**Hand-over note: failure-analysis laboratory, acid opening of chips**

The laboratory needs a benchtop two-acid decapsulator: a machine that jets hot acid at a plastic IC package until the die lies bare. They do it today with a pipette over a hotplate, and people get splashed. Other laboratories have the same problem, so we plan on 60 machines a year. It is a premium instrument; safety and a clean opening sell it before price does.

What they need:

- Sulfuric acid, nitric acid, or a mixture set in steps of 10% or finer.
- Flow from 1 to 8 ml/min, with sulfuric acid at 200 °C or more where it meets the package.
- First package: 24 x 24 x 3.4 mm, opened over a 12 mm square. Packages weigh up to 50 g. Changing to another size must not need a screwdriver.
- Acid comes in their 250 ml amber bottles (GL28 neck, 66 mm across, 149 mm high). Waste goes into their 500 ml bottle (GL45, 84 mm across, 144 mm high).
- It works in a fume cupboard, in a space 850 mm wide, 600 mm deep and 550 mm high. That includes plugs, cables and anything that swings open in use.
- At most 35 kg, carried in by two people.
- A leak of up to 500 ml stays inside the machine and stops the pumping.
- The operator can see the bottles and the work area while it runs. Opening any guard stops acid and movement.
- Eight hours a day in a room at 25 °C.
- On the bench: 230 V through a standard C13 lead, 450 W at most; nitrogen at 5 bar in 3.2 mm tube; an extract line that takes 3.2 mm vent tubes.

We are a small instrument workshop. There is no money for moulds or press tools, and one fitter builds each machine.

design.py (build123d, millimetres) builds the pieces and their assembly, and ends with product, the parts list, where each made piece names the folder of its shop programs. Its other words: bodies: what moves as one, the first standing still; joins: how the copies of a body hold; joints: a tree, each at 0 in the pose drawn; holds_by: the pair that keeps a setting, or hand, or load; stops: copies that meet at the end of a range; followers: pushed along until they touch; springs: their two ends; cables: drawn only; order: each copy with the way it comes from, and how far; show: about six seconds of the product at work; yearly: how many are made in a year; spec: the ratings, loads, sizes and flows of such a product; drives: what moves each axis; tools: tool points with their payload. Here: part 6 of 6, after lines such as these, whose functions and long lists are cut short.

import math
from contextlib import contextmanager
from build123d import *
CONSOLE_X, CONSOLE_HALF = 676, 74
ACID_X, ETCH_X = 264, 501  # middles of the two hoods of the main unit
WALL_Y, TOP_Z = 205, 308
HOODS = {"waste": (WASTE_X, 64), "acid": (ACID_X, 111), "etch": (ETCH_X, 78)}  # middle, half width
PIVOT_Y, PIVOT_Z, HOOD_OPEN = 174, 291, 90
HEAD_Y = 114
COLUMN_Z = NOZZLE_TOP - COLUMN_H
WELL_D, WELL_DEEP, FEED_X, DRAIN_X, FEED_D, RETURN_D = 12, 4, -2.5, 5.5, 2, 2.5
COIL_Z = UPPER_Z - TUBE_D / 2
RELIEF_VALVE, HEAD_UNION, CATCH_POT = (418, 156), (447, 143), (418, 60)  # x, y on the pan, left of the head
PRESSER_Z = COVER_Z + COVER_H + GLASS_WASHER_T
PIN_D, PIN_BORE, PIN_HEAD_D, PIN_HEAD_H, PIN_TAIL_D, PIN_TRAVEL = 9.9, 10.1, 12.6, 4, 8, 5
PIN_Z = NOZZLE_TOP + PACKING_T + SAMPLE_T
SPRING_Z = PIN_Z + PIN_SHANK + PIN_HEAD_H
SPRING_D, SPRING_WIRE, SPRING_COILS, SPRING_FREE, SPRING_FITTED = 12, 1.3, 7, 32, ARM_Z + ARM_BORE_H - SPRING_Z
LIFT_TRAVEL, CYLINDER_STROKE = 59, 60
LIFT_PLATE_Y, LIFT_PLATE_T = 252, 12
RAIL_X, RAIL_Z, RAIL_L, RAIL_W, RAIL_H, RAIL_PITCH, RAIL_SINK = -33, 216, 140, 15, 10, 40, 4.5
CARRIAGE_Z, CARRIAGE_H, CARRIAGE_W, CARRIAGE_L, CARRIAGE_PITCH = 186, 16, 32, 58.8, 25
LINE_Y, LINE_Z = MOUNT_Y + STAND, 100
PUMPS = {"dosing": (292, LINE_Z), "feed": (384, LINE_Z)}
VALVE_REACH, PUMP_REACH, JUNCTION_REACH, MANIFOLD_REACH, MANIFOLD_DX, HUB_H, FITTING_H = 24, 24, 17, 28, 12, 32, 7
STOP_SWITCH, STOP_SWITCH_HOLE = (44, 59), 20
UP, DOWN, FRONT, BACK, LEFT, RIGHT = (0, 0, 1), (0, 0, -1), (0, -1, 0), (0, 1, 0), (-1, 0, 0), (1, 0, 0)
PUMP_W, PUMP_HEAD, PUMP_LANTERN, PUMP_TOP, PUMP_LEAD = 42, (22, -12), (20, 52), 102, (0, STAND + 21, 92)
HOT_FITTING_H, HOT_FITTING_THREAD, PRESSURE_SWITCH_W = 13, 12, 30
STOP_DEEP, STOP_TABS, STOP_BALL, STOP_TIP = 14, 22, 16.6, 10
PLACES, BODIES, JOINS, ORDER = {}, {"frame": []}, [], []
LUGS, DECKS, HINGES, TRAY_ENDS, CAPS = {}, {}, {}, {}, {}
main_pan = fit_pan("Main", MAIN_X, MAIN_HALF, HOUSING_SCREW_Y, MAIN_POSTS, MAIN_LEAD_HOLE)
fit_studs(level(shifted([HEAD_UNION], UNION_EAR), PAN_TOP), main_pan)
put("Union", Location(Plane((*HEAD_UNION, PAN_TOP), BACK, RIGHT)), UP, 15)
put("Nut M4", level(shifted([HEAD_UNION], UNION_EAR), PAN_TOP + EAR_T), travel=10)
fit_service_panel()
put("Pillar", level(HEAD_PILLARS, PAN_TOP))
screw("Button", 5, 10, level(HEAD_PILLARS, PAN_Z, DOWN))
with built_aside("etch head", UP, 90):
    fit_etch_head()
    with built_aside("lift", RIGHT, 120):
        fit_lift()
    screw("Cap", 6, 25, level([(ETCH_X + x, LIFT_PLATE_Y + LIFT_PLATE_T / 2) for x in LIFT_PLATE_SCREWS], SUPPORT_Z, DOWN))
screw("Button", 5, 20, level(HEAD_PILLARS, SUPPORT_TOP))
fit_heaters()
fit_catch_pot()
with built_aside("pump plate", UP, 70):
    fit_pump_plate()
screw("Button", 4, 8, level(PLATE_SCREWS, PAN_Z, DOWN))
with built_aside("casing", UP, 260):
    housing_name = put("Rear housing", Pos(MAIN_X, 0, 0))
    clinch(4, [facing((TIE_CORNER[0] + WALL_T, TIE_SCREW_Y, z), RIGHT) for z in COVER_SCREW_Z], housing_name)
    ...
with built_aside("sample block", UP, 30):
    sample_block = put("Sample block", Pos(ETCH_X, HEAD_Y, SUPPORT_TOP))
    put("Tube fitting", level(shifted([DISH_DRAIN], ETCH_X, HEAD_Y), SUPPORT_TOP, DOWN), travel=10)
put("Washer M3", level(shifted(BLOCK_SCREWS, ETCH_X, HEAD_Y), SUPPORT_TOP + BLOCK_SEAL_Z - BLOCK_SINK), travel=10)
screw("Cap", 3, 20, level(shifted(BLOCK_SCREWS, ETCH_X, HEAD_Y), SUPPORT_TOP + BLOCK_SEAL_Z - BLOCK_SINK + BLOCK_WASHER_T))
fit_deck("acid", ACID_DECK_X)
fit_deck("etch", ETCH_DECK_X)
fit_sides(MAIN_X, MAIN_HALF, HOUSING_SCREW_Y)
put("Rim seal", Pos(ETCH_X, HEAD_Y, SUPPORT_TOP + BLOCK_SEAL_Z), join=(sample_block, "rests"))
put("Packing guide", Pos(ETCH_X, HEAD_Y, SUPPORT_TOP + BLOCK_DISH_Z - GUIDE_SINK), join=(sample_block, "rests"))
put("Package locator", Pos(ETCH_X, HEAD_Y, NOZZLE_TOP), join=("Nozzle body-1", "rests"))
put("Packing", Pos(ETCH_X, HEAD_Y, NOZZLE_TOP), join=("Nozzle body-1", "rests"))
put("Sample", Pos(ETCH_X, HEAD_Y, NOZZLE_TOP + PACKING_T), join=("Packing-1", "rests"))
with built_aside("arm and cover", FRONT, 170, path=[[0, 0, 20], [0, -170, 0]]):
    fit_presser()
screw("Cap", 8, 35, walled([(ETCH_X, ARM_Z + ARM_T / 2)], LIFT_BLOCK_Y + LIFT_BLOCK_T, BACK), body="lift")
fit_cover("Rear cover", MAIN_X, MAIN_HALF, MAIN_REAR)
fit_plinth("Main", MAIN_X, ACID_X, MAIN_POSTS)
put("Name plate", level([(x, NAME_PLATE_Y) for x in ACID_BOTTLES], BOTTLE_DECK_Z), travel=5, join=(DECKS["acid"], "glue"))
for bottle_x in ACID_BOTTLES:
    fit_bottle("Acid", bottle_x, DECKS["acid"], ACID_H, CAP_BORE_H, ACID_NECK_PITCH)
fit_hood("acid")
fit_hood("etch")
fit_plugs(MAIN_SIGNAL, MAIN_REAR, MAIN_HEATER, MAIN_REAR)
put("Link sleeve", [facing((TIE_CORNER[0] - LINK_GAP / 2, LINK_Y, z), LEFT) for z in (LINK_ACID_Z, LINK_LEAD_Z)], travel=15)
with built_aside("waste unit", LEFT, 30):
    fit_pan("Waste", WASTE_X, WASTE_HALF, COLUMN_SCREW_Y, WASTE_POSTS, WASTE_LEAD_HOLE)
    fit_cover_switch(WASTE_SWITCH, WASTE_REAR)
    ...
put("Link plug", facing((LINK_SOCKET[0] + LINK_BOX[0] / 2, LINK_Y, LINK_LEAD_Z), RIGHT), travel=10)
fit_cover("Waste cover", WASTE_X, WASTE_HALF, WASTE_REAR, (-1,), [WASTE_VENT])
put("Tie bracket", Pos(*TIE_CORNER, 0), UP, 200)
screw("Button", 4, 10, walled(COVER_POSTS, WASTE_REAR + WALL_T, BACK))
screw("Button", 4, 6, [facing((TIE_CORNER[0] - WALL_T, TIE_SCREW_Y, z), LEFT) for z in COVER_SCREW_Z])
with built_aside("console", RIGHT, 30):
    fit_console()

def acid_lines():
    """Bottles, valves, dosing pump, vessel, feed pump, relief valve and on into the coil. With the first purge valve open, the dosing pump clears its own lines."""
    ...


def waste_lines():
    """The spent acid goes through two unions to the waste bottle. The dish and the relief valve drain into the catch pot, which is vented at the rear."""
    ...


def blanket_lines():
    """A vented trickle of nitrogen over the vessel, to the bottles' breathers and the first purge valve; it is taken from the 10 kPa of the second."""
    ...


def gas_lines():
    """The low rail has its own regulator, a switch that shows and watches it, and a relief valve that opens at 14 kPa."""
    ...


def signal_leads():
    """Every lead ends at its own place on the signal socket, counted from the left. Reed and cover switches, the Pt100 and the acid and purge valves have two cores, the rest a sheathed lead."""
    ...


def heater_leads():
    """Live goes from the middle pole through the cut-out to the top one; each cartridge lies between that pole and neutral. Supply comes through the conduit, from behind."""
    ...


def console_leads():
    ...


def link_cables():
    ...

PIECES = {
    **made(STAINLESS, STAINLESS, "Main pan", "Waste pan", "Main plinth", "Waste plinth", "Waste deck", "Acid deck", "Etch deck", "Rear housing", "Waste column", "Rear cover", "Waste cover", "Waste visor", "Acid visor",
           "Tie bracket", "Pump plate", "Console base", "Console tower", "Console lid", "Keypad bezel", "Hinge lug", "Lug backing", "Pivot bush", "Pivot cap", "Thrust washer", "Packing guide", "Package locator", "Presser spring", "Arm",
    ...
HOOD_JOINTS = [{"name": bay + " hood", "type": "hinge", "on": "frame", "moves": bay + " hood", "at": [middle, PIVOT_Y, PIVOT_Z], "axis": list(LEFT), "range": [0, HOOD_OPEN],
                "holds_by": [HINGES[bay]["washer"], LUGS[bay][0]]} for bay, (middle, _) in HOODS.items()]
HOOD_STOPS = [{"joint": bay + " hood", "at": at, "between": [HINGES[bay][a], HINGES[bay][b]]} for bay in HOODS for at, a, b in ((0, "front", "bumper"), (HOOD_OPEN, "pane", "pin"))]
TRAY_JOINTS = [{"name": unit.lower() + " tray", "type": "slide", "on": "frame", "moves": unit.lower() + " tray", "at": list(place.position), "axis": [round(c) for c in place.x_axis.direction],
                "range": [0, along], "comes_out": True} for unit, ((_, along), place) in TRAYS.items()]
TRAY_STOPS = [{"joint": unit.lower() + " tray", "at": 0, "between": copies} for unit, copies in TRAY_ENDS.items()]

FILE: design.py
CAP_JOINTS = [{"name": body, "type": "screw", "on": "frame", "moves": body, "at": lip, "axis": list(UP), "pitch": pitch, "range": [0, 360 * turns], "comes_out": True} for body, (lip, pitch, turns, _) in CAPS.items()]
CAP_STOPS = [{"joint": body, "at": 0, "between": copies} for body, (*_, copies) in CAPS.items()]

product = {
    "name": "Two-acid jet decapsulator",
    "yearly": 60,
    "pieces": PIECES,
    "bodies": BODIES,
    "joins": JOINS,
    "joints": HOOD_JOINTS + TRAY_JOINTS + CAP_JOINTS + [
        {"name": "lift", "type": "slide", "on": "frame", "moves": "lift", "at": [ETCH_X + RAIL_X, LIFT_PLATE_Y - RAIL_H, CARRIAGE_Z], "axis": list(UP), "range": [0, LIFT_TRAVEL]},
        {"name": "presser", "type": "slide", "on": "lift", "moves": "presser", "at": [ETCH_X, HEAD_Y, PRESSER_Z], "axis": list(UP), "range": [-PIN_TRAVEL, PIN_TRAVEL]},
        *({"name": name + " pump", "type": "hinge", "on": "frame", "moves": name + " pump", "at": [x, LINE_Y, z + PUMP_LANTERN[1]], "axis": list(UP)} for name, (x, z) in PUMPS.items()),
        {"name": "stop", "type": "hinge", "on": "frame", "moves": "stop rocker", "at": [CONSOLE_X + STOP_SWITCH[0], 0, STOP_SWITCH[1]], "axis": list(LEFT), "range": [0, 2 * STOP_TIP], "holds_by": ["Stop switch-1", "Stop rocker-1"]}],
    "stops": HOOD_STOPS + TRAY_STOPS + CAP_STOPS + [
        {"joint": "lift", "at": 0, "between": ["Glass cover-1", "Rim seal-1"]},
        {"joint": "lift", "at": LIFT_TRAVEL, "between": ["Piston rod-1", "Air cylinder-1"]},
        {"joint": "presser", "at": -PIN_TRAVEL, "between": ["Presser pin-1", "Presser body-1"]},
        {"joint": "presser", "at": PIN_TRAVEL, "between": ["Presser pin-1", "Arm-1"]}],
    "followers": [{"joint": "presser", "between": ["Presser pin-1", "Sample-1"], "toward": -1}],
    "springs": [{"copy": "Presser spring-1", "from": ["presser", [ETCH_X, HEAD_Y, SPRING_Z]], "to": ["lift", [ETCH_X, HEAD_Y, SPRING_Z + SPRING_FITTED]]}],
    "drives": [{"joint": "lift", "by": ["Air cylinder-1", "Piston rod-1"], "rated": 207, "peak": 241, "speed": 40},  # 300 kPa on the rod's side, and on the whole piston
               *({"joint": name + " pump", "by": [f"Pump drive-{k}", f"Pump rotor-{k}"], "rated": 0.2, "peak": 0.26, "speed": 960} for k, name in enumerate(PUMPS, 1))],
    "tools": [{"on": "Presser pin-1", "at": [ETCH_X, HEAD_Y, PIN_Z], "payload_kg": 0.05}],  # the pin holds the package down and never lifts it
    # Mains, 230 V 2 A: inlet with switch and a fuse of 3.15 A -> 24 V supply, and -> heater relay -> heater cable -> conduit -> terminal bay -> one-shot cut-out -> two cartridges of 175 W.
    # Earth: inlet -> console stud -> supply, tower, lid and heater cable -> conduit -> stud under the terminal bay's roof, which is welded to the main pan -> upper heater block.
    # 24 V 2.2 A: supply -> controller board, with a fuse of 2 A. 5 V 1 A: the board's converter -> processor, display board (display cable), Pt100 amplifier.
    # 24 V switched: the board's interlock relay -> stepper drivers, acid valves and heater relay. Its coil runs through the stop switch (two cores),
    #   the nitrogen's two pressure switches, the three hood switches, the two cover switches and the cylinder's lower reed switch, so any of them cuts those drives.
    # The lift valve's two coils are fed from that chain behind the hood and cover switches. Without them its spool springs to the closed centre:
    #   a stroke stops where it is, and a shut cover stays clamped by the gas in the cylinder.
    # Through the harness, signal cable and signal socket, one lead each: dosing and feed pump (A4988, 0.5 A a phase); four PTFE valves
    #   (0.12 A) and the lift valve's coils (0.04 A) on a MOSFET each; the upper reed switch, the vessel's detector, the catch pot's sensor,
    #   the waste level switch and the two trays' leak sockets (in parallel) on processor inputs, any of the last three stopping the pumps;
    #   the Pt100 on its amplifier. The level switch conducts while the bottle has room, so a broken or unplugged lead reads as full.
    # The waste unit's four leads share the link cable and its plug; its hood and cover switches are joined in series in the junction box. The cylinder and pumps need no brake or encoder, and there is no fan.
    "cables": acid_lines() + waste_lines() + blanket_lines() + gas_lines() + signal_leads() + heater_leads() + console_leads() + link_cables(),
    "order": ORDER,
    "show": [{"move": {"lift": LIFT_TRAVEL}, "seconds": 1.5},
             {"move": {bay + " hood": HOOD_OPEN for bay in HOODS}, "seconds": 1.5},
             {"move": {bay + " hood": 0 for bay in HOODS}, "seconds": 1.5},
             {"move": {"lift": 0}, "seconds": 1.5},
             {"move": {"dosing pump": 720, "feed pump": 720}, "seconds": 1, "steady": True}],
    "spec": {"size": [CONSOLE_X + CONSOLE_HALF, None, TOP_Z], "grams": 25000, "volts": 230, "watts": 410,
             "hot": {f"Cartridge heater-{k}": 250 for k in (1, 2)},
             "flows": [{"of": "nitric acid", "bar": 0.2, "bore": 0.7, "in": [RELIEF_VALVE[0], RELIEF_VALVE[1] - JUNCTION_REACH, COIL_Z], "out": [ETCH_X + DRAIN_X, HEAD_Y, COLUMN_Z - HOT_FITTING_H + 1]}]},
}
